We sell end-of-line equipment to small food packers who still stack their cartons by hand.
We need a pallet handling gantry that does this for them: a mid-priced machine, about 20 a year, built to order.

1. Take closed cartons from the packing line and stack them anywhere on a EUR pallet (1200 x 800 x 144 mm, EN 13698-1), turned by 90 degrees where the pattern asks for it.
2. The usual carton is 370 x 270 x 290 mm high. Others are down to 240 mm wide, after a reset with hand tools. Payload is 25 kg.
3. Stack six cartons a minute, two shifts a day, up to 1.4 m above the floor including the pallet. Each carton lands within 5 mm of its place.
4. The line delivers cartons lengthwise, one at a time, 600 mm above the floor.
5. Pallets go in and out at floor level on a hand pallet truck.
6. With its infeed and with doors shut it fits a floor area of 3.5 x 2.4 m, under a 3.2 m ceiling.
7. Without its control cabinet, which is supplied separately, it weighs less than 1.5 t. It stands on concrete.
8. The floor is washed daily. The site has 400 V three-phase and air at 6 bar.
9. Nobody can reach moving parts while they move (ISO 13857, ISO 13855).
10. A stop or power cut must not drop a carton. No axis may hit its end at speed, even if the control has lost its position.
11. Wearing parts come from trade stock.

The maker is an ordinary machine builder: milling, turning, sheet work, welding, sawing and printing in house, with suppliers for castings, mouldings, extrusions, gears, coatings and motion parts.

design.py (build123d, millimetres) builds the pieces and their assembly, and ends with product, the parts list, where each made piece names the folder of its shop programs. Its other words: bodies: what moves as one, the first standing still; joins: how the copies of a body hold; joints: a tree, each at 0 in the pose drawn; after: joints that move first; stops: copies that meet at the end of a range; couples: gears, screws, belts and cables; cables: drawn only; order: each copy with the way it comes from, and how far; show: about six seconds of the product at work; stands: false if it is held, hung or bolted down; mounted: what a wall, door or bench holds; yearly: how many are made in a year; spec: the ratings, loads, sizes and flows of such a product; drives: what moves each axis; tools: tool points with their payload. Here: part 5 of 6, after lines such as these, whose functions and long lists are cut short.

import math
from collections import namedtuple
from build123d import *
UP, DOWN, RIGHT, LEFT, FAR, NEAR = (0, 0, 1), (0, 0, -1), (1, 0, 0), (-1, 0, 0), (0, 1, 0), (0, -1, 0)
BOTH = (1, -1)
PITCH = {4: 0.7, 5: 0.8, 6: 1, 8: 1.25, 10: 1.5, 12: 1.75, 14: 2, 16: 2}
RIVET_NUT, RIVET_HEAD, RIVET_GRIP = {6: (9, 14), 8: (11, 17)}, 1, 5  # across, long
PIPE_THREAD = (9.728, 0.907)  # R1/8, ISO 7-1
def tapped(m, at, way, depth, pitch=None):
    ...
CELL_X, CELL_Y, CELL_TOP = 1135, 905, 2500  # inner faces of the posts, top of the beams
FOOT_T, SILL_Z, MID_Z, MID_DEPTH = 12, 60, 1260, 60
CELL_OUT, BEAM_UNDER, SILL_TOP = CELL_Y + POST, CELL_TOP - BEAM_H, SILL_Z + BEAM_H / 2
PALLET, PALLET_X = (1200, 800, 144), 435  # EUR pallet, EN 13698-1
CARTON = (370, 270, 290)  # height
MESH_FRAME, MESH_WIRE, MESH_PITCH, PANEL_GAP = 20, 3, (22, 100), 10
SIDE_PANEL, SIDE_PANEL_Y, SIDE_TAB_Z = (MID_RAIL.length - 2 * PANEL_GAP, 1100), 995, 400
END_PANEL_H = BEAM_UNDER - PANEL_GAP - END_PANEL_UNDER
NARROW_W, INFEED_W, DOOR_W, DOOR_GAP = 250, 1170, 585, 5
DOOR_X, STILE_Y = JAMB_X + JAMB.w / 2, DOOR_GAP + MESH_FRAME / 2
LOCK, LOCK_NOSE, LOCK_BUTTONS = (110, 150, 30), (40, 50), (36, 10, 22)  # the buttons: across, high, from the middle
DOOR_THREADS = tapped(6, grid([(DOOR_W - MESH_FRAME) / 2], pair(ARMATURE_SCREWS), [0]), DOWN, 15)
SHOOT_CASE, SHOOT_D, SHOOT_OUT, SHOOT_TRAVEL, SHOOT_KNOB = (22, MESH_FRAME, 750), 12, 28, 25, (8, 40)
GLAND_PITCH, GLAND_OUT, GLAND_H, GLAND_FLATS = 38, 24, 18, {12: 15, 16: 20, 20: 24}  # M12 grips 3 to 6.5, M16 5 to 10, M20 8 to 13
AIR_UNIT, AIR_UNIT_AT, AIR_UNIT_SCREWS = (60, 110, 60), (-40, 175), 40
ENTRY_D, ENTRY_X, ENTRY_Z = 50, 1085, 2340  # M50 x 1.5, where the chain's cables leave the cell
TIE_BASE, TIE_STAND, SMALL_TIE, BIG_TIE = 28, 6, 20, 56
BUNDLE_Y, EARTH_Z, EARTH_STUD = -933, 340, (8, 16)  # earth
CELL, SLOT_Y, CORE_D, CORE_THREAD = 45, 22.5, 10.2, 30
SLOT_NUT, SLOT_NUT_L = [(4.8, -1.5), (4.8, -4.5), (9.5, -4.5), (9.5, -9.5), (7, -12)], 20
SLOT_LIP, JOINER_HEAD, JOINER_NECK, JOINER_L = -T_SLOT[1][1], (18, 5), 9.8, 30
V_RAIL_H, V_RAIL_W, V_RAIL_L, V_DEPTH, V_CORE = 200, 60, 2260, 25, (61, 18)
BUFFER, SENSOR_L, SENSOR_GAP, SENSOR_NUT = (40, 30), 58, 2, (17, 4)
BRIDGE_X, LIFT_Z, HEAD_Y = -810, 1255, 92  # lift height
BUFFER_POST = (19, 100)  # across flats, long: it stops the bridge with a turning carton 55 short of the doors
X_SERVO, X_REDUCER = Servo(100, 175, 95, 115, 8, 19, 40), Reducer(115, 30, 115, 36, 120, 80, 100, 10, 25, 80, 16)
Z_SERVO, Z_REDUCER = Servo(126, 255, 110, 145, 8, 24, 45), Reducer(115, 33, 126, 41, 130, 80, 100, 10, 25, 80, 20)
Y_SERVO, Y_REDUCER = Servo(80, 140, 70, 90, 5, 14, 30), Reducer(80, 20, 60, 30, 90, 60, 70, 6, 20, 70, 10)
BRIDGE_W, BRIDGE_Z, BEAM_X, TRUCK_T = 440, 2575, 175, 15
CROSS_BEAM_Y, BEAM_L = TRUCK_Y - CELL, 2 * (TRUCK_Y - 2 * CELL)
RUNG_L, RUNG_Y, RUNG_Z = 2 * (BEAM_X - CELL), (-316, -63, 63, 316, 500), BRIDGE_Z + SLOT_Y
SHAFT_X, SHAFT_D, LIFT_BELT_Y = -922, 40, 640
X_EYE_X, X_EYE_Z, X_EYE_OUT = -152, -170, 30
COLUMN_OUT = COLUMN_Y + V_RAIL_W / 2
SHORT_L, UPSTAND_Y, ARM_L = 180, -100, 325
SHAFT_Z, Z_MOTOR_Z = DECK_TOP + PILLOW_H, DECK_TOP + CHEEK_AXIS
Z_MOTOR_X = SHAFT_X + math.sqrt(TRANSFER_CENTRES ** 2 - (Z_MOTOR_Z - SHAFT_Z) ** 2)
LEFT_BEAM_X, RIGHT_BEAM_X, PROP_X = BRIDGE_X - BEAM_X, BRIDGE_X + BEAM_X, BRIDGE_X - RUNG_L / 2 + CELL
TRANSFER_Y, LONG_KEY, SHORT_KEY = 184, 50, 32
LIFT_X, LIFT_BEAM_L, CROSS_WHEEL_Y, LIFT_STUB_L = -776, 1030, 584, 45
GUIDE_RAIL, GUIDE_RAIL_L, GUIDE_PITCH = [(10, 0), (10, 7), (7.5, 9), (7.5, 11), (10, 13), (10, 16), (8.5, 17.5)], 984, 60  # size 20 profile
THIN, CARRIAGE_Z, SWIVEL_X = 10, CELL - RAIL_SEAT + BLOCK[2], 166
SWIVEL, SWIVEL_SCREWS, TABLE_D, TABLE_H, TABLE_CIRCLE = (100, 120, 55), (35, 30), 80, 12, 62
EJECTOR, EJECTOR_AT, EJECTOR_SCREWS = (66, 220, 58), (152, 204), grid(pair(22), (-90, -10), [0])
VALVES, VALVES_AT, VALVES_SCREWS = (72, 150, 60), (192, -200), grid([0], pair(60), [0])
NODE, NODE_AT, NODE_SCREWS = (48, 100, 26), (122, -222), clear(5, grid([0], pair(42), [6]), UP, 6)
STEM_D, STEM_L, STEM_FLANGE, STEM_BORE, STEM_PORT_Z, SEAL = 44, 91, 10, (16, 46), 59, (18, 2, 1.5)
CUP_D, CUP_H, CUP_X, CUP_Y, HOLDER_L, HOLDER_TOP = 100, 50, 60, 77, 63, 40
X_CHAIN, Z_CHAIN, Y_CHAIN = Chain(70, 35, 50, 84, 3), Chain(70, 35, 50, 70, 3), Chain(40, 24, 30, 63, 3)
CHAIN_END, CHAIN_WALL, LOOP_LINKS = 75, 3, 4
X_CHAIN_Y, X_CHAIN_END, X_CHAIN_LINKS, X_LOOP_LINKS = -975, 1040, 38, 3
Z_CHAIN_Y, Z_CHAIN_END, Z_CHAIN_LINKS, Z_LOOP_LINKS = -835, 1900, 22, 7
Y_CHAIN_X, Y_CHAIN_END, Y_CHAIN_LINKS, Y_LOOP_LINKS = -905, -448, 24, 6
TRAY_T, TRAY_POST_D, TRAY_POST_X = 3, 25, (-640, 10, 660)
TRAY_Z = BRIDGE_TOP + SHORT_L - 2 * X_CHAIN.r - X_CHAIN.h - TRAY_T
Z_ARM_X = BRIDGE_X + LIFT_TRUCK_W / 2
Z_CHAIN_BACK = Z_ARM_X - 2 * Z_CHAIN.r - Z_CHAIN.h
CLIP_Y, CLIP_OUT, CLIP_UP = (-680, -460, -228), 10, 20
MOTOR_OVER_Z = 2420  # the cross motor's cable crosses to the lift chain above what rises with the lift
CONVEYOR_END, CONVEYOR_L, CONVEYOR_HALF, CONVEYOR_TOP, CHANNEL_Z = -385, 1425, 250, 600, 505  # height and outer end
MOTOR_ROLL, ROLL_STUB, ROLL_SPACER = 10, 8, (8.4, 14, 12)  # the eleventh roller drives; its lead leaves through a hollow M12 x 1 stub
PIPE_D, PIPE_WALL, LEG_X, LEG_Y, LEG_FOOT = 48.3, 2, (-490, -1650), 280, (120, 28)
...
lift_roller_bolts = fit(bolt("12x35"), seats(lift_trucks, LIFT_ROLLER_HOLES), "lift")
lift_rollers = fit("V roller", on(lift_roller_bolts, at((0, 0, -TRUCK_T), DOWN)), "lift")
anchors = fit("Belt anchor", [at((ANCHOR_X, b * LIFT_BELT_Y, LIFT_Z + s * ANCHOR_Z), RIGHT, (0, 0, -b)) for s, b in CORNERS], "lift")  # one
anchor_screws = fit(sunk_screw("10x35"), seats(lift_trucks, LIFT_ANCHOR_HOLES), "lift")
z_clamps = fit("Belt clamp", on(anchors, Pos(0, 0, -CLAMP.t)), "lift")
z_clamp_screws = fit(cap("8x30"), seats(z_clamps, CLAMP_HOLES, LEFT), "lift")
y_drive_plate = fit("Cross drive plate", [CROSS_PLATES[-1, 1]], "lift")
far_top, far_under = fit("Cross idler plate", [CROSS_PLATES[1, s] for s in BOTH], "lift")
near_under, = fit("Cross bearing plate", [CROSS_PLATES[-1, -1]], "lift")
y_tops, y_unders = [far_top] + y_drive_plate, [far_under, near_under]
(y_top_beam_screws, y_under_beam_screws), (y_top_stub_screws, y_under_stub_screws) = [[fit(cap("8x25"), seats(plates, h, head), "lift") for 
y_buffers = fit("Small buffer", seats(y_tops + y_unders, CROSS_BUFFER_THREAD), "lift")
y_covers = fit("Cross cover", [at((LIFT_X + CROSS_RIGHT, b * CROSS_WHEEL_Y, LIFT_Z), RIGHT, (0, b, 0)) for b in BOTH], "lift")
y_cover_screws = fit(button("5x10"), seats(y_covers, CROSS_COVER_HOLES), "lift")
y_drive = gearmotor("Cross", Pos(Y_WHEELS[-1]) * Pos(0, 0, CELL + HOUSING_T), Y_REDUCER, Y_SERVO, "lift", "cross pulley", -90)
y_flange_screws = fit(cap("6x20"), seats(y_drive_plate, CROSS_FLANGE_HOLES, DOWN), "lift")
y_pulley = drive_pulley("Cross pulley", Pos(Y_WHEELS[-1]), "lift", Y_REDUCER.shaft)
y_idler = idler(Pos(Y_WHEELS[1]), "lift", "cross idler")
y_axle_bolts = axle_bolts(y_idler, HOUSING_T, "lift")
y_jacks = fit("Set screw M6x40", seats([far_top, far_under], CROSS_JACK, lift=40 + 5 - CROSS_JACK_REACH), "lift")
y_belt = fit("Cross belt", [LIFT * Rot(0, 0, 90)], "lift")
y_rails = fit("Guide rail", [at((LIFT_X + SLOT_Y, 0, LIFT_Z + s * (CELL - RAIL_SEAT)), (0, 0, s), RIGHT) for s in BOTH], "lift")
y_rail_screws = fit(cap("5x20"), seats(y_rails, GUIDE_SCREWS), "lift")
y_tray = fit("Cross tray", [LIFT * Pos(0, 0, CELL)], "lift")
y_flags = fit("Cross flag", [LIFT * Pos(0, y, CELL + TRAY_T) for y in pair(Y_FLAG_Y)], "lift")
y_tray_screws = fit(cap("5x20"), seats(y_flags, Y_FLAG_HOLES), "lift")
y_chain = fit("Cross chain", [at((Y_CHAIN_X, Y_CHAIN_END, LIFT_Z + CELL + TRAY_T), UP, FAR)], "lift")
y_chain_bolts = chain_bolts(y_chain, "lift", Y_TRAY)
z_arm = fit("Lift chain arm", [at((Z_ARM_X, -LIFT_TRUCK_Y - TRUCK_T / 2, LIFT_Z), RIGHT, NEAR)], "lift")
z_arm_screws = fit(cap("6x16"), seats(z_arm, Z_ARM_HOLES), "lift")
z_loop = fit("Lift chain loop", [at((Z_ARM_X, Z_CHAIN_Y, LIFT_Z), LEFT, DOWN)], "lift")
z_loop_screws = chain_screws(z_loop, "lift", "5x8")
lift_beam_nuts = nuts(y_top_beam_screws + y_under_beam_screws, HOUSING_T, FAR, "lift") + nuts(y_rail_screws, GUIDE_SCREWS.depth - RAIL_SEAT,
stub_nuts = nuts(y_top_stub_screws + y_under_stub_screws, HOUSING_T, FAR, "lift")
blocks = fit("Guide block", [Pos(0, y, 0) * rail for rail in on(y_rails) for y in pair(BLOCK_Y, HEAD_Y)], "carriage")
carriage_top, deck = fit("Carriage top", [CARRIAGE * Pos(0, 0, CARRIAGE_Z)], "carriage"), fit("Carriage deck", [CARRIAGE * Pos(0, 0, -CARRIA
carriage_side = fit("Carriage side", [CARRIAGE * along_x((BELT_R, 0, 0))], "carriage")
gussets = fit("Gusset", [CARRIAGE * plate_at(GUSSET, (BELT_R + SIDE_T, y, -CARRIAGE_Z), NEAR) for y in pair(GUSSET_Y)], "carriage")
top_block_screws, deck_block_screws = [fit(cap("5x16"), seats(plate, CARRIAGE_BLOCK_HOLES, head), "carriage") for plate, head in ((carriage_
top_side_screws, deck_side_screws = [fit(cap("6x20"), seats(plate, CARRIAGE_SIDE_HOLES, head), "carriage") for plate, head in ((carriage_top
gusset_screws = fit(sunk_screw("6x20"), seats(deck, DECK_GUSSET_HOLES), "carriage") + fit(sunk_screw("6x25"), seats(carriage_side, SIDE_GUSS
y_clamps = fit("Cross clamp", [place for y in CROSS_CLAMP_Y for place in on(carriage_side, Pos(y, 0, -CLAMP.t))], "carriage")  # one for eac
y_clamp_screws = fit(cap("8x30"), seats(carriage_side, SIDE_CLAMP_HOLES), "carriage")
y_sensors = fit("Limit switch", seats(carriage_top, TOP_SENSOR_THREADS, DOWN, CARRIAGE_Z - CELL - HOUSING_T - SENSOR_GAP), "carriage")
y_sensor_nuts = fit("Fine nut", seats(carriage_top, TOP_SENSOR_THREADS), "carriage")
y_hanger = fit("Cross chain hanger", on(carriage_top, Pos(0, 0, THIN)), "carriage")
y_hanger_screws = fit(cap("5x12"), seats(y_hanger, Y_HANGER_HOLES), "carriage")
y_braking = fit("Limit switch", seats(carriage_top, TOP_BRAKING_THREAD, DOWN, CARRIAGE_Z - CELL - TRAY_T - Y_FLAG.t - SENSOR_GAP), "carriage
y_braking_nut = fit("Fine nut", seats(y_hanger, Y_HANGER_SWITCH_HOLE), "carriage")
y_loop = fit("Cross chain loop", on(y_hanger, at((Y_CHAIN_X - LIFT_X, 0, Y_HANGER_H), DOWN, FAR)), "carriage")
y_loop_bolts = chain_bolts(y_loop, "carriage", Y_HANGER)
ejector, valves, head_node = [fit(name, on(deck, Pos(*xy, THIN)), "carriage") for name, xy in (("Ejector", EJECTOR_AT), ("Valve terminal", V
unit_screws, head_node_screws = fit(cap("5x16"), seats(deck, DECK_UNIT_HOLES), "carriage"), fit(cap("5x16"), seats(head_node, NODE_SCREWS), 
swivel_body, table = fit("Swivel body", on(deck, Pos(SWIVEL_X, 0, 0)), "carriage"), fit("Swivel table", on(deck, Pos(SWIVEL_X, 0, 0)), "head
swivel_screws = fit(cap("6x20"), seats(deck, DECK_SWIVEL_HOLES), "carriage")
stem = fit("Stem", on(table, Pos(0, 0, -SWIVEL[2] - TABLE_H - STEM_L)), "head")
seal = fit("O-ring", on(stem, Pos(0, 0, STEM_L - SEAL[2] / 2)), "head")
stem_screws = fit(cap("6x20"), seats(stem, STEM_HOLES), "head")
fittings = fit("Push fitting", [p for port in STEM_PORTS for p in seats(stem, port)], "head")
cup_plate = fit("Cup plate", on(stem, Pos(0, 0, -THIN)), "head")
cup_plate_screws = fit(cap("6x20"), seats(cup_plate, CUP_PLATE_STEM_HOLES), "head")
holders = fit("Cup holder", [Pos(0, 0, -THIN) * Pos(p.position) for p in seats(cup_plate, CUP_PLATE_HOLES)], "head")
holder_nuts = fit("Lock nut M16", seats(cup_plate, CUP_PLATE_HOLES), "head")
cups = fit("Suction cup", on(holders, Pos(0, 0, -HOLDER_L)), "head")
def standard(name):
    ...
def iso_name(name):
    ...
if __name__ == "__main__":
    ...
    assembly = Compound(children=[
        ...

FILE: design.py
        *standard("Countersunk screw M12x45"),  # Countersunk screw M12x45
        *standard("Countersunk screw M12x130"),  # Countersunk screw M12x130
        *standard("Lock nut M8"),  # Lock nut M8
        *standard("Lock nut M16"),  # Lock nut M16
        *standard("Nylon nut M5"),  # Nylon nut M5
        *standard("Nylon nut M8"),  # Nylon nut M8
        *standard("Set screw M6x8"),  # Set screw M6x8
        *standard("Set screw M6x10"),  # Set screw M6x10
        *standard("Set screw M6x16"),  # Set screw M6x16
        *standard("Set screw M6x40"),  # Set screw M6x40
        *standard("Washer M8"),  # Washer M8
        *standard("Washer M10"),  # Washer M10
        *standard("Washer M14"),  # Washer M14
    ])


# ---------------------------------------------------------------- Cables and tubes

def cable(d, finish, *legs):
    """A cable through corners, leg by leg: (body, corner, corner, ...). A corner's fourth number is its bend radius."""
    spots = [(body, Vector(p[:3]), p[3] if len(p) > 3 else 4 * d) for body, *corners in legs for p in corners]
    ways = [b[1] - a[1] for a, b in zip(spots, spots[1:])]
    through = [(spots[0][0], spots[0][1], ways[0])]
    for k, ((body, p, r), a, b) in enumerate(zip(spots[1:], ways, ways[1:])):
        back = min(r * math.tan(math.radians(a.get_angle(b)) / 2), a.length / (2 if k else 1.05), b.length / (2 if k < len(ways) - 2 else 1.05))
        through += [(body, p - a.normalized() * back, a), (body, p + b.normalized() * back, b)]
    through.append((spots[-1][0], spots[-1][1], ways[-1]))
    apart = [now for now, last in zip(through, [None] + through) if not last or (now[1] - last[1]).length > 1]
    return {"d": d, "finish": finish, "through": [[body, [round(v, 2) for v in p], [round(v, 4) for v in way.normalized()]] for body, p, way in apart]}


ORANGE, BLUE, GREY, BLACK, EARTH = "#e8701c plastic", "#2688cc plastic", "#c4c6c4 plastic", "black plastic", "#8cb428 plastic"
GLAND = [tuple(on(box, Pos(x + GLAND_H, y, z))[0].position) for x, y, z in GLAND_AT]
TIED, BUNDLE_X = TIE_STAND + SMALL_TIE / 2, CELL_X - TIE_STAND - BIG_TIE / 2
X_RUN_Z, Y_RUN_Z = TRAY_Z + TRAY_T + X_CHAIN.h / 2, LIFT_Z + CELL + TRAY_T + Y_CHAIN.h / 2
X_BEND = RIGHT_BEAM_X - CHAIN_END / 2 - X_LOOP_LINKS * X_CHAIN.pitch - X_CHAIN.r
Z_BEND = LIFT_Z - CHAIN_END / 2 - Z_LOOP_LINKS * Z_CHAIN.pitch - Z_CHAIN.r
Y_BEND = HEAD_Y + CHAIN_END / 2 + Y_LOOP_LINKS * Y_CHAIN.pitch + Y_CHAIN.r
X_TOP_Z, Z_DOWN_X, Z_UP_X, Y_TOP_Z = X_RUN_Z + 2 * X_CHAIN.r, Z_CHAIN_BACK + Z_CHAIN.h / 2, Z_ARM_X - Z_CHAIN.h / 2, Y_RUN_Z + 2 * Y_CHAIN.r
CLIP_X, CLIP_Z = RIGHT_BEAM_X + CELL + CLIP_OUT, RUNG_Z + CLIP_UP


def spot(copy, *p):
    """A point of a copy, in the cell."""
    return tuple((PLACE_OF[copy[0]] * Pos(*p)).position)


def over(p, z):
    return p[0], p[1], z


def shifted(p, x=0, y=0, z=0):
    return p[0] + x, p[1] + y, p[2] + z


def bundled(dx, dy, z):
    """Up the near right post, at this place in the bundle."""
    return (BUNDLE_X + dx, BUNDLE_Y + dy, 960), (BUNDLE_X + dx, BUNDLE_Y + dy, z)


def rise(gland, dx, dy, z):
    return GLAND[gland], over(GLAND[gland], 660), (BUNDLE_X + dx - 30, BUNDLE_Y + 2 * dy, 840), *bundled(dx, dy, z)


def lane_y(lane):
    return X_CHAIN_Y + 12.5 * (lane - 2)


def lane_x(lane):
    return -528 - 10.5 * lane


def round_the_beam(lane, dx, dy):
    """Out through the cable entry, and up the outside of the top beam."""
    x, y, z = ENTRY_X + dx, -CELL_OUT - 28 - dy, ENTRY_Z + dy
    return (x, BUNDLE_Y + dy, z - 80), (x, BUNDLE_Y + dy, z), (x, y, z), (x, y, 2420), (1140 + 14 * lane, y, 2520), (1140 + 14 * lane, lane_y(lane), X_RUN_Z)


def travel_legs(lane, *start):
    """Through the travel chain; lane 0 is the outermost."""
    run, out = lane_y(lane), lane_x(lane)
    return (["frame", *start, (X_CHAIN_END - CHAIN_END, run, X_RUN_Z)],
            ["bridge", (X_BEND, run, X_RUN_Z, X_CHAIN.r), (X_BEND, run, X_TOP_Z, X_CHAIN.r), (out, run, X_TOP_Z), (out, -770 + 32 * (lane == 0), X_TOP_Z)])


def down_the_column(lane, y, z, x=Z_DOWN_X):
    return "bridge", (lane_x(lane), -770, z + 40), (-650, y, z), (x, y, z)


def through_the_clip(lane, y):
    """Close along the column's face, between the lift's rollers and the bridge's truck."""
    face, z = -COLUMN_OUT - CLIP_OUT, MOTOR_OVER_Z
    return "bridge", (lane_x(lane), -770, z + 100), (lane_x(lane), face, z), (Z_DOWN_X, face, z), (Z_DOWN_X, y, z - 150)


def lift_legs(y, z):
    return (["bridge", (Z_DOWN_X, y, Z_CHAIN_END - CHAIN_END)],
            ["lift", (Z_DOWN_X, y, Z_BEND, Z_CHAIN.r), (Z_UP_X, y, Z_BEND, Z_CHAIN.r), (Z_UP_X, y, z), (-650, y + 75, z)])


def cross_legs(y, z, x, out, end):
    """Under the lift beam, through the cross chain, and over the carriage to the valve terminal."""
    return (["lift", (-650, y + 75, z), (-660, -560, z), (x, -560, z), (x, -560, Y_RUN_Z), (x, Y_CHAIN_END + CHAIN_END, Y_RUN_Z)],
            ["carriage", (x, Y_BEND, Y_RUN_Z, Y_CHAIN.r), (x, Y_BEND, Y_TOP_Z, Y_CHAIN.r), (x, HEAD_Y - out, Y_TOP_Z), (end[0], HEAD_Y - out, Y_TOP_Z), over(end, 1300), end])


def socket(node, column, row):
    return spot(node, 12 * column, 24 * row, NODE[2])


def valve_port(x, k):
    return spot(valves, x, 24 * k - 60, VALVES[2])


def bridge_socket(column, row):
    p = socket(bridge_node, column, row)
    return shifted(p, y=-62), p


def head_socket(column, row, z):
    return over(socket(head_node, column, row), z), socket(head_node, column, row)


def plug_of(sensor, way):
    """The cable's first two corners, out of the side of a sensor's plug."""
    tail = Vector(spot([sensor], 0, 0, 5 - SENSOR_L))
    return tuple(tail + Vector(way) * 5.5), tuple(tail + Vector(way) * 28)


def cup_tube(fitting, holder):
    start, end = spot([fitting], 0, 0, 14), spot([holder], 0, 0, HOLDER_TOP)
    turn = (end[0], start[1], start[2]) if abs(start[1] - HEAD_Y) < 1 else (start[0], end[1], start[2])
    return cable(6, BLUE, ["head", start, turn, over(end, start[2]), end])


AIR_OUT, VACUUM_OUT, EJECTOR_IN = spot(air_unit, 0, AIR_UNIT[1] / 2, 30), spot(ejector, 0, 12 - EJECTOR[1] / 2, EJECTOR[2] + 12), spot(ejector, EJECTOR[0] / 2 + 12, -10, EJECTOR[2] / 2)
FEED_THROUGH, LOCK_OUT, BUTTON_BACK = spot(swivel_body, 0, 0, 30), spot(lock, LOCK[0] - 20, -LOCK[1] / 2, 11), spot(stop_button, 0, 0, -40)
BLOW_OFF, ROLLER_IN = spot(ejector, EJECTOR[0] / 2 + 12, -40, EJECTOR[2] / 2), spot(motor_roll, 0, 0, -CONVEYOR_HALF - ROLL_STUB)
EARTH_OUT, EARTH_LUG = spot(box, *shifted(EARTH_AT, -10)), (CELL_X - 5, BUNDLE_Y, EARTH_Z)
UNDER_BEAM, ON_BEAM = BEAM_UNDER - TIED, CELL_TOP + TIED
MOUTH_X, CURTAIN_OUT, ROOF = CONVEYOR_END - CONVEYOR_L, CURTAIN_X - CURTAIN[0] / 2, CHANNEL_TOP + TUNNEL_H + HOOD_T / 2
STOP_BOX_IN = spot(stop_box, 0, STOP_BOX[1] / 2, 20)


def along_the_sill(gland, y, high, up):
    """Down in front of the box, along the near sill, over the tie rod, and up beside the conveyor's leg."""
    top, z = over(GLAND[gland], 640), SILL_TOP + TIED + up
    x, rod, out = LEG_X[0] + y - SILL_TIE_Y, SILL_Z + ROD_TIE_UP + up, -LEG_Y - ROD_TIE_UP - up
    return GLAND[gland], top, (top[0], -880, 640), (top[0], -880, 380), (top[0], y, 250), (top[0], y, z), (x, y, z), (x, -860, z), (x, -800, rod), (x, out, rod), (x, out, high)


# The cabinet, with its isolator, three servo drives, controller, safety relay and 24 V supply, stands apart; its cables plug into the connector box.
# 400 V 3~ from the drives, one hybrid cable each (power, earth, brake, encoder): travel 4 A, 12 A peak, 1.5 mm2, breaker 10 A; lift 6 A, 18 A peak, 2.5 mm2, breaker 16 A,
#   both with a 24 V 0.8 A brake output; cross 2 A, 7 A peak, 1 mm2, breaker 6 A. The drives watch each winding's temperature, and short the windings when power fails.
# Earth, 10 mm2: box - stud on the welded cell - terminal on the bridge, which the plastic rollers would leave floating. Each servo has its cable's earth core.
# 24 V, fuse 5 A, straight from the box, motor roller (its driver is built in), pressure switch of the air unit.
# 24 V safety circuit, fuse 2 A, two channels each: stop button on the near wall; door lock, with its solenoid and the stop button inside; light curtain and stop box at the infeed.
#   Any of them brakes the axes, takes the torque off all three drives, sets both brakes, stops the roller and vents the swivel, whose valves have their own pair in the bus cable.
#   The curtain is gated for 3 s, and up to a carton's height only, when the feeding line reports a carton. The doors unlock on request, once the axes stand and the carton is down;
#   without power they stay locked, and the escape release opens them from inside at any time. The reset is on the cabinet, outside.
# Air, 6 bar: air unit - valve terminal - swivel (two tubes), ejector and blow-off; vacuum, -0.6 bar: ejector - hollow shaft - stem - four cups.
#   No stop vents the ejector's supply, and its valve is open without power, so the carton stays on the cups.
cables = [
    cable(12, ORANGE, ["frame", *rise(7, -5, 18, UNDER_BEAM), (950, TIE_Y + 3, UNDER_BEAM), (-1090, TIE_Y + 3, UNDER_BEAM), (-1090, -790, UNDER_BEAM), (-1090, -790, 2545), (-1200, -790, 2545),
                       (BEAM_TIE_X, -660, ON_BEAM), (BEAM_TIE_X, -470, ON_BEAM), (-1269, -270, ON_BEAM), (-1269, -135, ON_BEAM), (-1269, -135, 2680), shifted(x_drive["plug"], y=55), x_drive["plug"]]),
    cable(12, ORANGE, *travel_legs(0, *rise(10, 6, 5, 2180), *round_the_beam(0, -6, 6)),
          ["bridge", (CLIP_X, -738, CLIP_Z), (CLIP_X, -185, CLIP_Z), (-572, -70, 2720), (-572, 170, 2720), (-530, 380, 2730), shifted(z_drive["plug"], y=-90), z_drive["plug"]]),
    cable(10, ORANGE, *travel_legs(1, *rise(9, -6, -7, 2180), *round_the_beam(1, -5, -6)), through_the_clip(1, Z_CHAIN_Y + 20), *lift_legs(Z_CHAIN_Y + 20, 1352),
          ["lift", (-660, y_drive["plug"][1], 1352), over(y_drive["plug"], 1352), y_drive["plug"]]),
    cable(8, ORANGE, *travel_legs(2, *rise(8, 5, -17, 2180), *round_the_beam(2, 6, -7)), down_the_column(2, -873, 2310, bridge_socket(1, 1)[0][0]), ["bridge", *bridge_socket(1, 1)]),
    cable(8, ORANGE, ["bridge", *bridge_socket(1, -1)[::-1], over(bridge_socket(1, -1)[0], 2040), (Z_DOWN_X, Z_CHAIN_Y, 1985)], *lift_legs(Z_CHAIN_Y, 1338),
          *cross_legs(Z_CHAIN_Y, 1149, Y_CHAIN_X - 8, 92, valve_port(-18, 4))),

    cable(10, BLUE, *travel_legs(4, AIR_OUT, shifted(AIR_OUT, 35), shifted(AIR_OUT, 35, 0, 80), (1090, -885, 820), *bundled(16, 14, 2230), (1127, -805, 2370), (1127, -805, X_RUN_Z), (1225, -805, X_RUN_Z, 55), (1225, lane_y(4), X_RUN_Z, 80)),
          down_the_column(4, Z_CHAIN_Y - 20, 2350), *lift_legs(Z_CHAIN_Y - 20, 1333), *cross_legs(Z_CHAIN_Y - 20, 1136, Y_CHAIN_X + 7, 78, valve_port(0, 5))),
    cable(6, EARTH, ["frame", EARTH_OUT, over(EARTH_OUT, EARTH_Z), shifted(EARTH_LUG, 5 - EARTH_STUD[1])]),
    cable(6, EARTH, *travel_legs(3, shifted(EARTH_LUG, z=8), over(EARTH_LUG, 760), *bundled(17, -3, 2180), *round_the_beam(3, 6, 5)),
          ["bridge", (lane_x(3), -770, BRIDGE_Z - SLOT_Y), spot(earth_terminal, -55, 0, 4), spot(earth_terminal, -20, 0, 4)]),
    cable(5, BLACK, ["frame", *rise(6, 6, 21, 2250), over(plug_of(x_sensors[0], FAR)[1], 2420), *plug_of(x_sensors[0], FAR)[::-1]]),
    cable(5, BLACK, ["frame", *rise(5, -17, 9, 2385), (950, TIE_Y - 6, UNDER_BEAM), (plug_of(x_sensors[1], FAR)[1][0], TIE_Y - 6, UNDER_BEAM), over(plug_of(x_sensors[1], FAR)[1], UNDER_BEAM), *plug_of(x_sensors[1], FAR)[::-1]]),
    cable(6, BLACK, ["frame", *rise(4, -16, 17, 2200), (1112, -880, 2330), (CELL_X - TIED, -810, 2380), (CELL_X - TIED, -810, BEAM_TIE_Z), (CELL_X - TIED, 805, BEAM_TIE_Z), (CELL_X - TIED, 805, 2370),
                      (POST_TIE_X, CELL_Y - TIED, 2320), (POST_TIE_X, CELL_Y - TIED, DOOR_RAIL_Z), (1180, 700, DOOR_RAIL_Z), (1180, 660, DOOR_RAIL_Z - 220, 50)],  # a hanging loop at the hinge
          [DOORS[1], (1180, 540, DOOR_RAIL_Z - 220, 50), (DOOR_X - MESH_FRAME - TIED, 510, DOOR_RAIL_Z), over(LOCK_OUT, DOOR_RAIL_Z), LOCK_OUT]),
    cable(7, BLUE, ["frame", *along_the_sill(11, SILL_TIE_Y - 4, 530, -3), (-560, -CURTAIN_Y, 530), (MOUTH_X - 35, -CURTAIN_Y, 530), (MOUTH_X - 35, -CURTAIN_Y, 640), (CURTAIN_OUT, -CURTAIN_Y, 640)]),
    cable(5, BLACK, ["frame", (CURTAIN_OUT, -CURTAIN_Y, 955), (MOUTH_X - 25, -CURTAIN_Y, 955), (MOUTH_X - 25, -CURTAIN_Y, ROOF + 12), (CURTAIN_X + 15, -CURTAIN_Y, ROOF + 3),
                      (CURTAIN_X + 15, CURTAIN_Y, ROOF + 3), (MOUTH_X - 25, CURTAIN_Y, ROOF + 12), (MOUTH_X - 25, CURTAIN_Y, 955), (CURTAIN_OUT, CURTAIN_Y, 955)]),
    cable(5, BLACK, ["frame", (CURTAIN_OUT, -CURTAIN_Y, 920), (MOUTH_X - 40, -CURTAIN_Y, 920), (MOUTH_X - 40, -CURTAIN_Y, STOP_BOX_IN[2]), (MOUTH_X - 40, *STOP_BOX_IN[1:]), STOP_BOX_IN]),
    cable(6, BLACK, ["frame", *rise(3, -19, -3, 1400), shifted(BUTTON_BACK, y=40), BUTTON_BACK]),
    cable(7, BLUE, ["frame", *along_the_sill(2, SILL_TIE_Y + 4, 550, -3), (-560, -294, 550), (-960, -294, 550), (ROLLER_IN[0], -294, ROLL_Z), ROLLER_IN]),
    cable(5, BLUE, ["frame", *along_the_sill(1, SILL_TIE_Y, 495, 5), (-540, -325, 495), (-540, 315, 495), (-540, 315, 640), *plug_of(photocell[0], LEFT)[::-1]]),
    cable(5, BLACK, ["frame", GLAND[0], over(GLAND[0], 640), shifted(AIR_OUT, 22, 20, 20), shifted(AIR_OUT, 0, 20, 20)]),
    cable(5, BLACK, ["bridge", plug_of(z_sensors[0], LEFT)[0], (-930, -710, 2503), (-930, -800, 2503), (-930, -800, 2300), (-930, -873, 2154), *bridge_socket(-1, 1)]),
    cable(5, BLACK, ["bridge", plug_of(z_sensors[1], RIGHT)[0], (-695, -710, 407), (-695, -792, 407), (Z_DOWN_X, -792, 407), (Z_DOWN_X, -792, 450), (Z_DOWN_X, -778, 500),  # up the column in its slot
                     (Z_DOWN_X, -778, 2020), (Z_DOWN_X, -795, 2060), (-870, -795, 2130), (-870, -873, 2130), *bridge_socket(-1, 0)]),
    cable(5, BLACK, ["bridge", plug_of(x_braking[0], DOWN)[0], over(plug_of(x_braking[0], DOWN)[0], 2300), (BRIDGE_X + X_EYE_X, *bridge_socket(-1, -1)[0][1:]), *bridge_socket(-1, -1)]),
    cable(4, GREY, ["carriage", *plug_of(y_sensors[0], RIGHT), (-684, 40, 1360), *head_socket(-1, 0, 1330)]),
    cable(4, GREY, ["carriage", *plug_of(y_sensors[1], RIGHT), *head_socket(-1, 1, 1300)]),
    cable(4, GREY, ["carriage", *plug_of(y_braking[0], RIGHT), (-700, 60, 1385), *head_socket(1, 0, 1365)]),
    cable(4, GREY, ["carriage", spot(ejector, -19, -62, EJECTOR[2] + 19), spot(ejector, -48, -62, EJECTOR[2] + 19), (-672, 215, 1345), (-660, -40, 1345), *head_socket(1, 1, 1300)]),
    cable(5, GREY, ["carriage", valve_port(-18, 0), over(valve_port(-18, 0), 1275), *head_socket(1, -1, 1275)]),
    cable(4, GREY, ["carriage", spot(swivel_body, -40, -SWIVEL[1] / 2, -10), (-650, -208, 1160), (-650, -208, 1245), *head_socket(-1, -1, 1245)]),
    cable(8, BLUE, ["carriage", valve_port(18, 2), over(valve_port(18, 2), 1295), (-530, 60, 1295), shifted(over(EJECTOR_IN, 1295), 40), shifted(EJECTOR_IN, 40), EJECTOR_IN]),
    cable(6, BLUE, ["carriage", valve_port(18, 3), over(valve_port(18, 3), 1278), (-552, 100, 1278), shifted(over(BLOW_OFF, 1278), 27), shifted(BLOW_OFF, 27), BLOW_OFF]),
    cable(10, BLUE, ["carriage", VACUUM_OUT, over(VACUUM_OUT, 1315), over(FEED_THROUGH, 1315), FEED_THROUGH]),
    *[cable(6, BLUE, ["carriage", start, (start[0], -225, start[2]), shifted(end, y=-42), end])
      for x in BOTH for start, end in [(spot(swivel_body, 26 * x, -SWIVEL[1] / 2 - 12, -SWIVEL[2] / 2), spot(valves, 16 * x, -VALVES[1] / 2, 18))]],
    *[cup_tube(fitting, holders[k]) for fitting, k in zip(fittings, (0, 2, 3, 1))],
]


# ---------------------------------------------------------------- The product

def made(material, finish, *names):
    return {n: {"folder": n.lower().replace(" ", "_"), "material": material, "finish": finish} for n in names}


def bought(what, finish, material=None, grams=None, *threads):
    piece = {"bought": what, "finish": finish, "material": material, "grams": grams, "threads": [t for ts in threads for t in ts]}
    return {k: v for k, v in piece.items() if v}


def female(*tables):
    return [{"male": False, "d": h.d, "pitch": h.pitch, "from": list(p), "to": list(Vector(p) - Vector(h.way) * h.depth)} for h in tables for p in h.at]


def male(d, z0, z1, pitch=None):
    return [{"male": True, "d": d, "pitch": pitch or PITCH[d], "from": [0, 0, z0], "to": [0, 0, z1]}]


def drive_pieces(name, g, m, size, servo, kg):
    """A reducer in five parts and a servo in two; kg: the reducer's and the servo's mass."""
    reducer = f"planetary reducer size {size}, {g.ratio}:1, long keyed shaft"
    return {f"{name} reducer nose": bought(reducer, "aluminium", "steel C45", round(220 * kg[0]), female(reducer_threads(g))),
            f"{name} reducer ring": bought(reducer, "#1c1e24 paint", "steel C45", round(380 * kg[0])),
            f"{name} reducer adapter": bought(reducer, "aluminium", ALU, round(130 * kg[0]), female(adapter_threads(g, m))),
            f"{name} reducer output": bought(reducer, "steel", "steel C45", round(230 * kg[0])),
            f"{name} reducer sun": bought(reducer, "steel", "steel C45", round(40 * kg[0]), female(hub_screw_thread(g, m))),
            f"{name} servo": bought(servo, "#59656c paint", ALU, round(750 * kg[1])),
            f"{name} rotor": bought(servo, "steel", "steel C45", round(250 * kg[1]))}


STAINLESS, ALU, PROFILE, STEEL = "stainless steel 304", "aluminium 6061-T6", "aluminium 6063-T6", "steel C45"
SWIVEL_UNIT = "pneumatic rotary actuator size 32, 90 degrees, 10 N m, on a crossed-roller ring for 150 N m of tilt, hollow shaft, throttles, shock absorbers, end switches"
SHOOT_UNIT = f"weld-on shoot bolt {SHOOT_D} x {SHOOT_CASE[2]} with a spring detent at each end"
pieces = {
    **made(STAINLESS, "stainless steel", "Foot plate", "Corner post", "End beam", "Top beam", "Far sill", "Near sill", "Mid post", "Mid rail", "Knee brace", "Jamb", "Stop bar", "Guide stay", "Bar flange",
           "Far pallet guide", "Near pallet guide", "Sway tube", "Sway pad", "Sway web", "Panel tab", "Lock plate", "Door stop", "Blank strip", "Tray post", "Service panel", "Upper panel", "Travel tray", "Conveyor side", "Conveyor drive side", "Infeed tunnel", "Infeed apron", "Carton stop",
           "Carton guide", "Funnel guide", "Infeed floor", "Wheel flange", "Transfer flange", "Conveyor leg", "Tie rod", "Idler axle", "Idler spacer", "Sway arm", "Cross cover", "Lift chain hanger", "Lift chain arm", "Cross tray", "Cross chain hanger"),
    **made("steel DC01", "#9dadbf paint", "End sheet"),
    **made(PROFILE, "#453d32 paint", "V rail"),
    **made(PROFILE, "aluminium", "Right beam", "Left beam", "Cross beam", "Rung", "Short profile", "Chain arm", "Lift beam", "Lift stub"),
    **made(ALU, "aluminium", "Housing base", "Housing lid", "Drive cheek", "Bearing cheek", "Idler cheek", "Foot cheek", "Travel pulley", "Lift pulley", "Cross pulley", "Transfer pulley", "Idler", "Belt clamp", "Cross clamp",
           "Clamp cover", "Truck plate", "Column cap", "Column foot", "Bearing plate", "Motor plate", "Riser", "Jack block", "Far lift truck", "Near lift truck", "Belt anchor", "Cross idler plate",
           "Cross drive plate", "Cross bearing plate", "Carriage top", "Carriage side", "Carriage deck", "Gusset", "Stem", "Cup plate", "Stop block"),
    **made(STEEL, "chrome", "Middle shaft", "End shaft", "Drive stub", "Coupling sleeve"),
    **made(STAINLESS, "stainless steel", "Channel blank", "Photocell lug", "Travel flag", "Chain sheet"),
    **made(ALU, "aluminium", "Truck lug", "Cross flag"),

    **{name: {"bought": iso_name(name)} for name in PLACES if iso_name(name)},
    **{f"Slot nut M{m}": bought(f"T-slot nut with spring ball, slot 10, M{m}", "zinc steel", "mild steel S235", 22, female(tapped(m, [(0, 0, SLOT_NUT[0][1])], UP, SLOT_NUT[0][1] - SLOT_NUT[-1][1]))) for m in (5, 8)},
    **{f"Rivet nut M{m}": bought(f"countersunk rivet nut M{m}", "stainless steel", STAINLESS, None, female(tapped(m, [(0, 0, -RIVET_GRIP)], UP, length - RIVET_GRIP))) for m, (_, length) in RIVET_NUT.items()},
    "Fine nut": bought("thin nut M12 x 1", "chrome", "brass C360", None, female(tapped(12, [(0, 0, 0)], DOWN, SENSOR_NUT[1], 1))),
    **{f"Key 12x{length}": bought(f"parallel key DIN 6885 A 12 x 8 x {length}", "steel", STEEL) for length in (SHORT_KEY, LONG_KEY)},
    **drive_pieces("Travel", X_REDUCER, X_SERVO, 120, "servo motor 400 V 1.5 kW, 5 N m, 5000 rpm at most, brake 5 N m, absolute encoder", (8.2, 6)),
    **drive_pieces("Lift", Z_REDUCER, Z_SERVO, 120, "servo motor 400 V 2.5 kW, 8 N m, brake 13 N m, absolute encoder", (8.2, 10.5)),
    **drive_pieces("Cross", Y_REDUCER, Y_SERVO, 80, "servo motor 400 V 750 W, 2.4 N m, absolute encoder", (2.1, 2.8)),
    "Travel belt": bought("timing belt HTD 14M-55, steel cord", "white plastic", "TPU", 3100),
    "Lift belt": bought("timing belt HTD 14M-55, steel cord", "white plastic", "TPU", 3050),
    "Cross belt": bought("timing belt HTD 14M-55, steel cord", "white plastic", "TPU", 1600),
    "Transfer belt": bought("endless timing belt HTD 776-8M-55", "#b4bcb8 plastic", "TPU", 240),
    "Bearing inner ring": {"bought": "BEARING 6004"},
    "Bearing outer ring": {"bought": "BEARING 6004"},
    "Support inner ring": bought("ball bearing 6908-2RS", "steel", "bearing steel 100Cr6", 50),
    "Support outer ring": bought("ball bearing 6908-2RS", "steel", "bearing steel 100Cr6", 65),
    "Pillow block": bought("pillow block ball bearing UCP208", "#2a7189 paint", "cast iron", 1600),
    "Pillow block ring": bought("pillow block ball bearing UCP208", "blackened steel", "bearing steel 100Cr6", 350, female(PILLOW_SET_SCREW._replace(depth=6.5))),
    "V roller": bought("V track roller 70 x 36 on ball bearings, eccentric hub M12", "#20222a plastic", "PA6-GF30", 320, female(ROLLER_THREAD)),
    "Sway roller": bought("track roller 40 x 24 on ball bearings, eccentric hub M12", BLACK, "PA6-GF30", 110, female(ROLLER_THREAD)),
    "Guide rail": bought(f"linear guide rail size 20 x {GUIDE_RAIL_L}", "steel", "hardened shaft steel", 2100),
    "Guide block": bought("linear guide ball block size 20", "steel", "bearing steel 100Cr6", 300, female(BLOCK_THREADS)),
    "Rail bracket": bought("die-cast angle bracket 90 x 90", "aluminium", "aluminium A380"),
    "Angle bracket": bought("die-cast angle bracket 45 x 45", "aluminium", "aluminium A380"),
    "Buffer": bought("rubber buffer 40 x 30 with a steel striking face, stud M8", "black rubber", "rubber NR", 70, male(8, 0, -16)),
    "Small buffer": bought("rubber buffer 25 x 25, stud M6", "black rubber", "rubber NR", 22, male(6, 0, -12)),
    "Buffer post": bought(f"hexagon spacer M8 x {BUFFER_POST[1]}, male and female", "zinc steel", "free-cutting steel 11SMnPb30", None, male(8, 0, -16), female(BUFFER_POST_THREAD)),
    "Limit switch": bought("inductive proximity switch M12, 4 mm on all metals, 24 V", "chrome", "brass C360", 30, male(12, 0, 10 - SENSOR_L, 1)),
    "Photocell": bought("photoelectric sensor M12 with background suppression, two switching points set from 20 to 150 mm, 24 V", "chrome", "brass C360", 30, male(12, 0, 10 - SENSOR_L, 1)),
    **{f"{axis} chain{part}": bought(f"energy chain {c.w} x {c.h}, bend radius {c.r}", "#1e1e20 plastic", "PA6-GF30") for axis, c in (("Travel", X_CHAIN), ("Lift", Z_CHAIN), ("Cross", Y_CHAIN)) for part in ("", " loop")},
    "Cable clip": bought("cable clip 13 mm", BLACK, "PA6"),
    "Slot cover": bought("snap-in cover strip for slot 10", BLACK, "PP"),
    "IO node": bought("fieldbus input box, 6 x M12, 24 V", "#d8d4bc plastic", "PBT-GF30", 180),
    "Valve terminal": bought("valve terminal 24 V, fieldbus, two pressure zones: swivel valve behind a safety exhaust valve; normally open vacuum valve and blow-off valve", "#26282a plastic", ALU, 900, female(VALVES_THREADS)),
    "Ejector": bought("multi-stage vacuum ejector with check valve, blow-off port, gauge and vacuum switch", "#a8977a plastic", "PPS-GF40", 800, female(EJECTOR_THREADS)),
    "Swivel body": bought(SWIVEL_UNIT, "aluminium", ALU, 2600, female(SWIVEL_THREADS)),
    "Swivel table": bought(SWIVEL_UNIT, "steel", STEEL, 900, female(TABLE_THREADS)),
    "O-ring": {"bought": f"ORING {SEAL[0]}x{SEAL[1]}"},
    "Push fitting": bought("push-in fitting R1/8 with coated thread, for 6 mm tube", "chrome", "brass C360", 9, male(PIPE_THREAD[0], 0, -8, PIPE_THREAD[1])),
    "Cup holder": bought("suction cup holder M16, push-in port 6 mm", "aluminium", ALU, 70, male(16, 0, HOLDER_TOP - 14), female(HOLDER_THREAD)),
    "Suction cup": bought("bellows suction cup 100 mm, nipple M10", "#ee5a28 plastic", "TPU", 110, male(10, 0, 12)),
    "Side panel": bought(f"mesh guard panel {SIDE_PANEL[0]:.0f} x {SIDE_PANEL[1]}", "stainless steel", STAINLESS, 7500),
    "Narrow panel": bought(f"mesh guard panel {NARROW_W} x {END_PANEL_H}", "stainless steel", STAINLESS, 6500),
    "Infeed panel": bought(f"mesh guard panel {INFEED_W} x {END_PANEL_H} with conveyor cut-out", "stainless steel", STAINLESS, 16200),
    "Door": bought(f"mesh guard door leaf {DOOR_W} x {END_PANEL_H} with handle", "stainless steel", STAINLESS, 10300, female(DOOR_THREADS)),
    "Hinge pin": bought("weld-on hinge 20 x 100, pin held by a circlip", "stainless steel", STAINLESS),
    "Hinge socket": bought("weld-on hinge 20 x 100, pin held by a circlip", "stainless steel", STAINLESS),
    "Door lock": bought("solenoid guard lock, 24 V, two channels, locked without power, with escape release and emergency stop button", "#8d9498 plastic", "PBT-GF30", 750),
    "Lock armature": bought("coded tongue for a solenoid guard lock", "zinc steel", "mild steel S235"),
    **{f"One-way screw M6x{length}": bought(f"one-way security screw M6 x {length}", "stainless steel", STAINLESS, None, male(6, 0, -length)) for length in (16, 35)},
    "Shoot bolt case": bought(SHOOT_UNIT, "stainless steel", STAINLESS),
    "Shoot bolt": bought(SHOOT_UNIT, "stainless steel", STAINLESS),
    "Floor keeper": bought("floor socket for a 12 mm bolt, set in the concrete", "stainless steel", STAINLESS),
    "Light curtain": bought("safety light curtain, type 4, 30 mm resolution, with process gating, 24 V, emitter or receiver", "#e8c020 paint", PROFILE, 450, female(CURTAIN_THREADS)),
    "Stop box": bought("emergency stop button in a box, 24 V, two channels", "#c8281e plastic", "PC", 220, female(STOP_BOX_THREADS)),
    "Guide spacer": bought("spacer sleeve 20 x 8.4 x 25", "stainless steel", STAINLESS),
    "Cable tie": bought("self-adhesive tie base with cable tie", BLACK, "PA6"),
    "Bundle tie": bought("self-adhesive tie base with long cable tie", BLACK, "PA6"),
    "Rod tie": bought("self-adhesive tie base with curved foot for 48.3 tube, with cable tie", BLACK, "PA6"),
    "Cable entry": bought("split cable gland M50 x 1.5", BLACK, "PA6", None, male(ENTRY_D, 0, -12, 1.5)),
    "Cable entry nut": bought("ring nut M50 x 1.5", BLACK, "PA6", None, female(tapped(ENTRY_D, [(0, 0, 7)], UP, 7, 1.5))),
    "Earth stud": bought("weld-on earth stud M8 with collar, lugs and nut", "stainless steel", STAINLESS),
    "Earth terminal": bought("toothed earth terminal for slot 10", "chrome", "brass C360"),
    "Connector box": bought("terminal box with keyed sockets and cable glands, 400 V 16 A", "#b8bcbc paint", ALU, 3500, female(BOX_THREADS)),
    "Air unit": bought("air service unit 6 bar: lockable hand valve, filter, regulators and pressure switch 24 V", "#8d9498 plastic", ALU, 1100, female(AIR_UNIT_THREADS)),
    "Stop button": bought("emergency stop button 22 mm, 24 V, two channels", "#c8281e plastic", "PA6", 60, male(22, 0, -16, 1.5)),
    "Stop button nut": bought("ring nut M22 x 1.5", BLACK, "PA6", None, female(tapped(22, [(0, 0, 6)], UP, 6, 1.5))),
    "Connection screw": bought("profile connection screw M12 x 30 for slot 10", "zinc steel", "bolt steel 23MnB4", None, male(12, -SLOT_LIP - 1, -JOINER_L)),
    "Foot anchor": bought("wedge anchor M16 for concrete", "stainless steel", STAINLESS),
    "Guide anchor": bought("wedge anchor M12 for concrete", "stainless steel", STAINLESS),
    "Tube plug": bought("ribbed plug for 140 x 80 tube", BLACK, "HDPE"),
    "Motor roller": bought("motor roller 50 x 488, 24 V 35 W", "stainless steel", STAINLESS, 2200, female(MOTOR_ROLL_THREAD), male(12, -CONVEYOR_HALF, -CONVEYOR_HALF - ROLL_STUB, 1)),
    "Roller spacer": bought("spacer sleeve 14 x 8.4 x 12", "stainless steel", STAINLESS),
    "Conveyor roller": bought("grooved conveyor roller 50 x 500", "stainless steel", STAINLESS, 1300, female(*ROLL_THREADS)),
    "Round belt": bought("round belt 4 mm", "#3c8c6c plastic", "TPU"),
    "Leg foot": bought("conveyor foot 120 for 48.3 tube", BLACK, "PA6-GF30", None, female(LEG_FOOT_THREAD)),
    "Tee clamp": bought("conveyor tee clamp for 48.3 tube", BLACK, "PA6-GF30"),
    "Tie base": bought("conveyor flange clamp for 48.3 tube", BLACK, "PA6-GF30"),
    "Pallet": {**bought("EUR pallet 1200 x 800", "pine", "pine", 22000), "prop": True},
    "Carton": {**bought("carton 370 x 270 x 290", "white paint", "card", 8000), "prop": True},
}

SHAFT_AT, STUB_AT = (SHAFT_X, 0, SHAFT_Z), (Z_MOTOR_X, 0, Z_MOTOR_Z)
GRIP = (LIFT_X + SWIVEL_X, HEAD_Y, CONVEYOR_TOP + CARTON[2])


def slide(name, fixed, moving, where, axis, span, **more):
    return {"name": name, "type": "slide", "on": fixed, "moves": moving, "at": where, "axis": axis, "range": span, **more}


def wheel(body, fixed, where, axis):
    return {"name": body, "type": "hinge", "on": fixed, "moves": body, "at": where, "axis": axis}


def belted(follows, drive, between, belt):
    return {"follows": follows, "drive": drive, "between": between, "belt": belt}


def geared(rotor, drive, unit, g):
    return {"follows": rotor, "drive": drive, "ratio": g.ratio, "between": [unit["sun"], unit["output"]], "unit": True}


def mount(unit, travel=150, aside=0):
    """The servo, its four screws, which may come in from beside its corners, and the screw of the clamp hub."""
    *corners, hub = unit["screws"]
    sideways = [moved([n], list(unit["way"] * 35), [math.copysign(aside, spot([n], 0, 0, 0)[0] - spot(unit["servo"], 0, 0, 0)[0]), 0, 0]) for n in corners]
    return [put(unit["servo"], unit["way"], travel), *(sideways if aside else singly(corners)), *screw([hub], 90)]


def slid_in(name, profiles, slot_nuts, way, length):
    """Profiles with their slot nuts pushed in from one end."""
    return group(name, put(profiles), put(slot_nuts, way, length + 40))


welds = [*joined(posts, feet, "weld"), *joined(jambs, feet, "weld"), *[[t, upright, "weld"] for t, upright in tab_welds],
         *[[piece, other, "weld"] for k, (a, b) in enumerate(CORNERS) for piece, other in (
             (sills[b < 0], posts[k]), (end_beams[a < 0], posts[k]), (end_beams[a < 0], jambs[k]), (top_beams[b < 0], end_beams[a < 0]),
             (mid_rails[k], posts[k]), (mid_rails[k], mid_post_at[b]), (braces[k], posts[k]), (braces[k], end_beams[a < 0]))],
         *joined(mid_posts, sills, "weld"), *joined(mid_posts, top_beams, "weld"), *joined(bar_flanges, sills * 2, "weld"), *joined(stop_bar * 2 + stays, bar_flanges, "weld"),
         *joined(guides, stays, "weld"), *joined(guides, stop_bar * 2, "weld"), *joined(sway_pads, mid_rails[::2], "weld"), *joined(sway_webs, sorted(sway_pads * 2), "weld"),
         *joined(sway_webs, sway_tube * 4, "weld"), *joined(tray_posts, top_beams[1:] * 3, "weld"), *joined(chain_sheet, top_beams[1:], "weld"), *joined(door_stop, end_beams[:1], "weld"),
         *joined(lock_plate + shoot_cases, doors[1] * 3, "weld"), *joined(blank_strips, [p for p, (_, b, _) in zip(side_panels, MESH_BAYS) if b > 0], "weld"),
         *[w for b in BOTH for w in joined(hinge_pins[b], [jamb_at[1, b]] * 3, "weld") + joined(hinge_sockets[b], doors[b] * 3, "weld")],
         *joined(legs, channels * 2, "weld"), *joined(carton_stop * 2, channels, "weld"), *joined(carton_guide, channels[:1], "weld"),
         *joined(channel_blanks, channels, "weld"), *joined(photocell_lug, carton_guide, "weld"), *joined(x_flags, top_beams[1:] * 2, "weld"),
         *joined(tunnel * 2 + apron * 2 + tunnel_floor * 2, channels * 3, "weld"), *joined(earth_stud, [post_at[1, -1]], "weld")]  # TIG fillet welds, pickled with paste

# Screws and set screws on what travels or turns go in with threadlocker
order = [
    # The cell is welded first
    put(feet), put(posts), put(jambs), put(sills, UP, 2500), put(mid_posts), put(mid_rails, UP, 1300), put(end_beams), put(top_beams), put(x_flags, FAR, 100),
    put(braces[:2], LEFT, 200), put(braces[2:], RIGHT, 200), put(bar_flanges, UP, 200), put(guides, UP, 200), put(stop_bar + stays, UP, 200),
    put(sway_pads, NEAR, 100), put(sway_webs, NEAR, 100), put(sway_tube, NEAR, 100), put(tray_posts), put(chain_sheet, NEAR, 100), put(door_stop, RIGHT, 200), *screw([t for t, _ in tab_welds], 100),
    *screw(earth_stud), *screw([nut for nut, _ in tube_nuts]), *screw(plugs, 40), *singly(floor_anchors, 60),
    # Infeed conveyor
    group("conveyor", put(channels), put(legs, DOWN), put(channel_blanks[:1], FAR, 80), put(channel_blanks[1:], NEAR, 80), put(carton_stop + carton_guide), put(photocell_lug),
          put(tunnel), moved(motor_roll, [0, ROLL_STUB + 1, 0], [0, 0, -700]),
          put(roll_spacer, DOWN, 700), *screw(roll_nut), put(rolls, DOWN, 700), *screw(roll_screws), threaded(round_belts), put(apron, DOWN, 500), put(tunnel_floor, LEFT, 600), put(photocell, FAR, 80), put(photocell_nut, FAR, 80),
          put(tee, DOWN, 100), put(leg_feet, DOWN, 60), *screw(leg_screws), put(tie_rod, NEAR, 100), put(rod_ties, UP, 60), put(tie_base, NEAR, 100)),
    moved(["@conveyor"], [0, 0, 200], [700, 0, 0], [0, 0, 2600]), *screw(tie_screws),
    put(funnel_spacers, UP, 40), put(funnel, UP, 200), *screw(funnel_washers), *screw(funnel_bolts), *screw(funnel_nuts, 20),
    # Top rails
    slid_in("rails", rails, rail_nuts, RIGHT, V_RAIL_L), put(["@rails"]), put(rail_brackets), *screw(rail_washers), *screw(rail_foot_screws), *screw(rail_screws),
    # Bridge and columns, built on a table
    slid_in("beams", left_beam + right_beam, beam_nuts, FAR, BEAM_L), group("rungs", put(rungs), put(rung_nuts, RIGHT, RUNG_L + 40), *screw(rung_screws)),
    slid_in("cross beams", cross_beams, cross_beam_nuts, RIGHT, BRIDGE_W),
    slid_in("prop", prop, prop_nuts, FAR, SHORT_L), slid_in("posts", upstand + arm_post, post_nuts, UP, SHORT_L), slid_in("arm", arm, arm_nuts, FAR, ARM_L),
    z_idlers[1]["group"], z_idlers[-1]["group"],
    group("columns", put(columns), put(column_nuts, UP, V_RAIL_L), put(caps), *screw(cap_core_screws), put(column_feet, DOWN), *screw(foot_core_screws), put(foot_cheeks), *screw(foot_fork_screws),
          put(["@far lift idler"], LEFT), put(["@near lift idler"], LEFT), *z_axle_bolts, *screw(z_jack_nuts), *screw(z_jacks)),
    group("far lift stops", put(z_blocks[::2]), *screw(z_buffers[::2])), group("near lift stops", put(z_blocks[1::2]), *screw(z_buffers[1::2]), *screw(z_sensors, 80), *screw(z_sensor_nuts)),
    group("bridge", put(["@beams"]), put(["@rungs"], FAR, BEAM_L), put(["@cross beams"]), *screw(trucks), *screw(truck_screws), put(truck_brackets), *screw(truck_bracket_feet), *screw(truck_bracket_screws),
          *screw(top_rollers), *screw(top_roller_bolts), put(["@prop"]), put(prop_bracket), *screw(prop_foot + prop_screw, 70), put(bearing_plates), *screw(deck_beam_screws + deck_rung_screws + deck_cross_screws),
          put(["@columns"], DOWN), *singly(cap_cross_screws + cap_beam_screws, 160), put(["@far lift stops"], NEAR, 100), put(["@near lift stops"], FAR, 100), *screw(z_stop_screws)),
    put(["@bridge"], UP, 2700), *[put([roller], DOWN, 150) for roller in low_rollers],
    *[moved([n], list(axis_of(PLACE_OF[n]) * 40), [0, 0, -150], [600, 0, 0]) for n in low_roller_bolts],
    group("travel stops", put(x_blocks), *screw(x_posts), *screw(x_buffers), *screw(x_sensors, 80), *screw(x_sensor_nuts)), put(["@travel stops"]), *screw(x_stop_screws),
    group("truck lug", put(truck_lug), *screw(x_braking, 80), *screw(x_braking_nut)), put(["@truck lug"], DOWN, 150),
    *[moved([n], [0, 300, 0], [0, 0, -150], [600, 0, 0]) for n in truck_lug_screws],
    group("sway arm", put(sway_arm), put(sway_rollers, DOWN, 60), *screw(sway_bolts)), put(["@sway arm"], UP, 200), *screw(sway_arm_screws),
    # Travel drive
    x_idler["group"], x_pulley["group"],
    group("housings", put(bases), put(x_cheeks + x_drive_cheek), put(x_drive["reducer"], NEAR, 150), *screw(x_flange_screws), put(["@travel pulley"], FAR, 100), *screw(x_pulley["set_screw"]),
          put(x_bearing_cheek, FAR, 60), *screw(cheek_screws),
          put(["@travel idler"]), *x_axle_bolts, *screw(x_jack_nuts), *screw(x_jacks)),
    put(["@housings"]), *screw(base_screws[:5] + base_screws[6:7]), *[moved([n], [0, 0, 26], [s * 80, 0, 0]) for n, s in zip(base_screws[5::2], BOTH)],
    put(end_sheets[:1], RIGHT, 150), put(end_sheets[1:], LEFT, 150), *screw(end_sheet_screws), threaded(x_belt), put(lids), *screw(lid_screws), *mount(x_drive),
    put(x_clamps[:1], LEFT, 100), put(x_clamps[1:], RIGHT, 100), put(x_covers, DOWN, 100), *screw(x_clamp_screws, 400),
    # Lift drive
    group("lift drive", put(motor_plate), put(z_cheek), *screw(z_cheek_screws)), put(["@lift drive"]), *screw(motor_washers), *screw(motor_rung_screws + motor_beam_screws), put(jack_blocks), *screw(jack_block_screws), *screw(motor_jack_nuts, 20), *screw(motor_jacks, 75),
    put(z_drive["reducer"], FAR, 150), *screw(z_flange_screws),
    *stub_wheels, *shaft_wheels,

    group("stub", put(stub), *screw(stub_keys), put(["@drive stub pulley 1"], FAR, 120), put(["@drive stub pulley 2"], NEAR, 150), put([pillows[4], pillow_rings[4]], NEAR, 100), *screw(stub_set_screws)),
    moved(["@stub"], [0, -70, 0], [0, 0, 200]), put(riser, RIGHT, 250),
    group("cross shaft", put(mid_shaft), *screw(mid_keys[:2]), put(["@cross shaft pulley 1"], FAR, 300), put(["@cross shaft pulley 2"], NEAR, 650), *screw(mid_keys[2:]), put(sleeves[:1], FAR, 100), put(sleeves[1:], NEAR, 100),
          *[step for k, b in enumerate(BOTH) for step in (
              group(SIDES[b] + " end shaft", put([end_shafts[k]]), put([pillows[2 * k], pillow_rings[2 * k]], (0, -b, 0), 200), *screw(end_keys[2 * k:2 * k + 2]), put([lift_pulleys[k]], (0, b, 0), 200),
                    put([pillows[2 * k + 1], pillow_rings[2 * k + 1]], (0, b, 0), 100)), put([f"@{SIDES[b]} end shaft"], (0, b, 0), 100))], *screw(shaft_set_screws)),
    # The endless transfer belts are slipped over the shaft and the stub before these are set down
    put(["@cross shaft"]), threaded(transfer_belts), *screw(pillow_washers), *screw(pillow_bolts), *mount(z_drive, 60, 45),
    # Lift beam with its cross drive and carriage
    y_idler["group"], y_pulley["group"], slid_in("stubs", lift_stubs, stub_nuts, FAR, LIFT_STUB_L),
    group("cross drive", put(y_drive_plate), put(y_drive["reducer"]), *screw(y_flange_screws), put(["@cross pulley"], DOWN, 100), *screw(y_pulley["set_screw"])),
    group("carriage", put(deck), put(carriage_side), *screw(deck_side_screws), put(gussets), *screw(gusset_screws), put(swivel_body + table, DOWN), *screw(swivel_screws), put(ejector + valves + head_node),
          *screw(unit_screws), *screw(head_node_screws)),
    group("cross loop", put(y_hanger), put(y_loop, DOWN, 100), *y_loop_bolts),
    group("lift", put(lift_beam), put(lift_beam_nuts, FAR, LIFT_BEAM_L + 40), *screw(y_rails), *screw(y_rail_screws), put(blocks, FAR, 700), put(y_unders, DOWN), *screw(y_under_beam_screws, 100), put(["@stubs"]),
          *screw(y_under_stub_screws), put(["@cross idler"]), put([far_top]), put(["@cross drive"]), *screw(y_top_beam_screws + y_top_stub_screws), *y_axle_bolts, *singly(y_jacks, 35), *screw(y_buffers, 20),
          threaded(y_belt), put(y_covers, RIGHT), *screw(y_cover_screws), *[put([clamp], UP, 150) for clamp in y_clamps], put(["@carriage"], RIGHT), *screw(y_clamp_screws), *screw(deck_block_screws), put(y_tray), put(y_flags), *screw(y_tray_screws),
          put(carriage_top), *screw(top_block_screws + top_side_screws), put(y_sensors, UP, 80), *screw(y_sensor_nuts, 80), put(y_chain), *y_chain_bolts, put(["@cross loop"]), *screw(y_hanger_screws),
          put(y_braking, UP, 80), *screw(y_braking_nut, 80), *screw(lift_trucks), *screw(lift_core_screws), put(anchors[:2]), put(anchors[2:], DOWN), *screw(anchor_screws)),
    put(["@lift"], RIGHT, 600), *[put(lift_rollers[k:k + 2] + lift_rollers[k + 4:k + 6], way, 100) for k, way in ((0, RIGHT), (2, LEFT))], *singly(lift_roller_bolts),
    threaded(z_belts), *[moved([clamp], [-20, 0, 0], [0, -200 * b, 0]) for clamp, (_, b) in zip(z_clamps, CORNERS)], *screw(z_clamp_screws, 250), *mount(y_drive),
    # Suction head
    group("stem", put(stem), *screw(fittings), put(seal, UP, 20)), put(["@stem"], DOWN, 100), *screw(stem_screws, 130),
    group("cups", put(cup_plate), put(holders, DOWN, 60), *screw(holder_nuts), put(cups, DOWN, 40)), put(["@cups"], DOWN, 100), *screw(cup_plate_screws, 180),
    # Energy chains
    put(["@posts"]), put(upstand_bracket + arm_bracket), *screw(upstand_foot + arm_foot), *screw(upstand_screw + arm_screw), put(x_tray), *screw(x_tray_screws), put(x_chain), *x_chain_bolts,
    group("travel loop", put(["@arm"]), put(x_loop, DOWN), *screw(x_loop_screws)), put(["@travel loop"]), *screw(arm_screws), *screw(clips + earth_terminal), *singly(clip_screws, 120),
    put(slot_cover, NEAR, 20), put(z_hanger, NEAR, 60), *screw(z_hanger_screws), put(z_chain, RIGHT, 60), *z_chain_bolts, put(bridge_node, NEAR, 60), *screw(bridge_node_screws), *screw(column_clip, 30), *screw(column_clip_screw),
    group("lift loop", put(z_arm), put(z_loop, LEFT), *screw(z_loop_screws)), put(["@lift loop"], RIGHT, 400), *screw(z_arm_screws),
    # Guards, and the load
    *singly([tie for tie, _ in ties]),
    group("plain panels", put(upper_panel + service_panel), put(box + air_unit, FAR, 60), *screw(service_screws), *screw(stop_button + entry, 60), *screw(stop_button_nut + entry_nut, 60)),
    put(["@plain panels"], NEAR, 200), *screw(side_panels + narrow_panels, 200), moved(infeed_panel, [0, 0, 9], [-650, 0, 0]), *screw(panel_screws), put(blank_strips, FAR, 50),
    put(curtains, LEFT, 80), *screw(curtain_screws), put(stop_box), *screw(stop_box_screws), put(pallet, RIGHT, 1600), put(stacked, UP, 400), put(carton, LEFT, 1500), put(keeper, UP, 50),
    # Each leaf is packed up in its opening while its hinges are welded on; the end beam then keeps it from being lifted
    group(DOORS[1], put(doors[1]), put(hinge_sockets[1], RIGHT), put(hinge_pins[1], DOWN, 40), put(lock_plate, LEFT), put(lock, LEFT), *screw(lock_screws), *screw(door_ties)), put(["@" + DOORS[1]], RIGHT),
    *[moved([case, shoot], [0, 0, -20 * s], [-60, 0, 0]) for s, case, shoot in zip(BOTH, shoot_cases, shoot_bolts)],
    group(DOORS[-1], put(doors[-1]), put(hinge_sockets[-1], RIGHT), put(hinge_pins[-1], DOWN, 40), put(armature, LEFT), *screw(armature_screws)), put(["@" + DOORS[-1]], RIGHT),
]

PICK_UP, SET_DOWN = 200, PALLET[2] - CONVEYOR_TOP
NEXT_PLACE = {"X": STACK_X - (CARTON[0] + CARTON[1]) / 2 - 5 - GRIP[0], "Y": CARTON[0] / 2 - PALLET[1] / 2 - HEAD_Y, "swivel": 90}

product = {
    "name": "Pallet handling gantry system",
    "yearly": 20,
    "pieces": pieces,

    "bodies": {"frame": BODIES["frame"], **BODIES},
    "joins": [*welds, *joined(plugs, sorted(end_beams * 2), "press"), *[[nut, tube, "crimp"] for nut, tube in tube_nuts], *[[tie, face, "glue"] for tie, face in ties], *joined(door_ties, doors[1] * 2, "glue"),
              *joined(sleeves * 2, mid_shaft * 2 + end_shafts, "press"),
              [slot_cover[0], columns[1], "snap"], [tee[0], legs[1], "clamp"], *joined(tee + tie_base, tie_rod * 2, "clamp"), *joined(rod_ties, tie_rod * 2, "glue"),
              *[j for i in (x_pulley, y_pulley, x_idler, y_idler, *z_idlers.values()) for j in i["joins"]], *[[u["sun"], u["servo"][1], "clamp"] for u in (x_drive, z_drive, y_drive)], *joined(stacked, pallet * 2, "rests")],
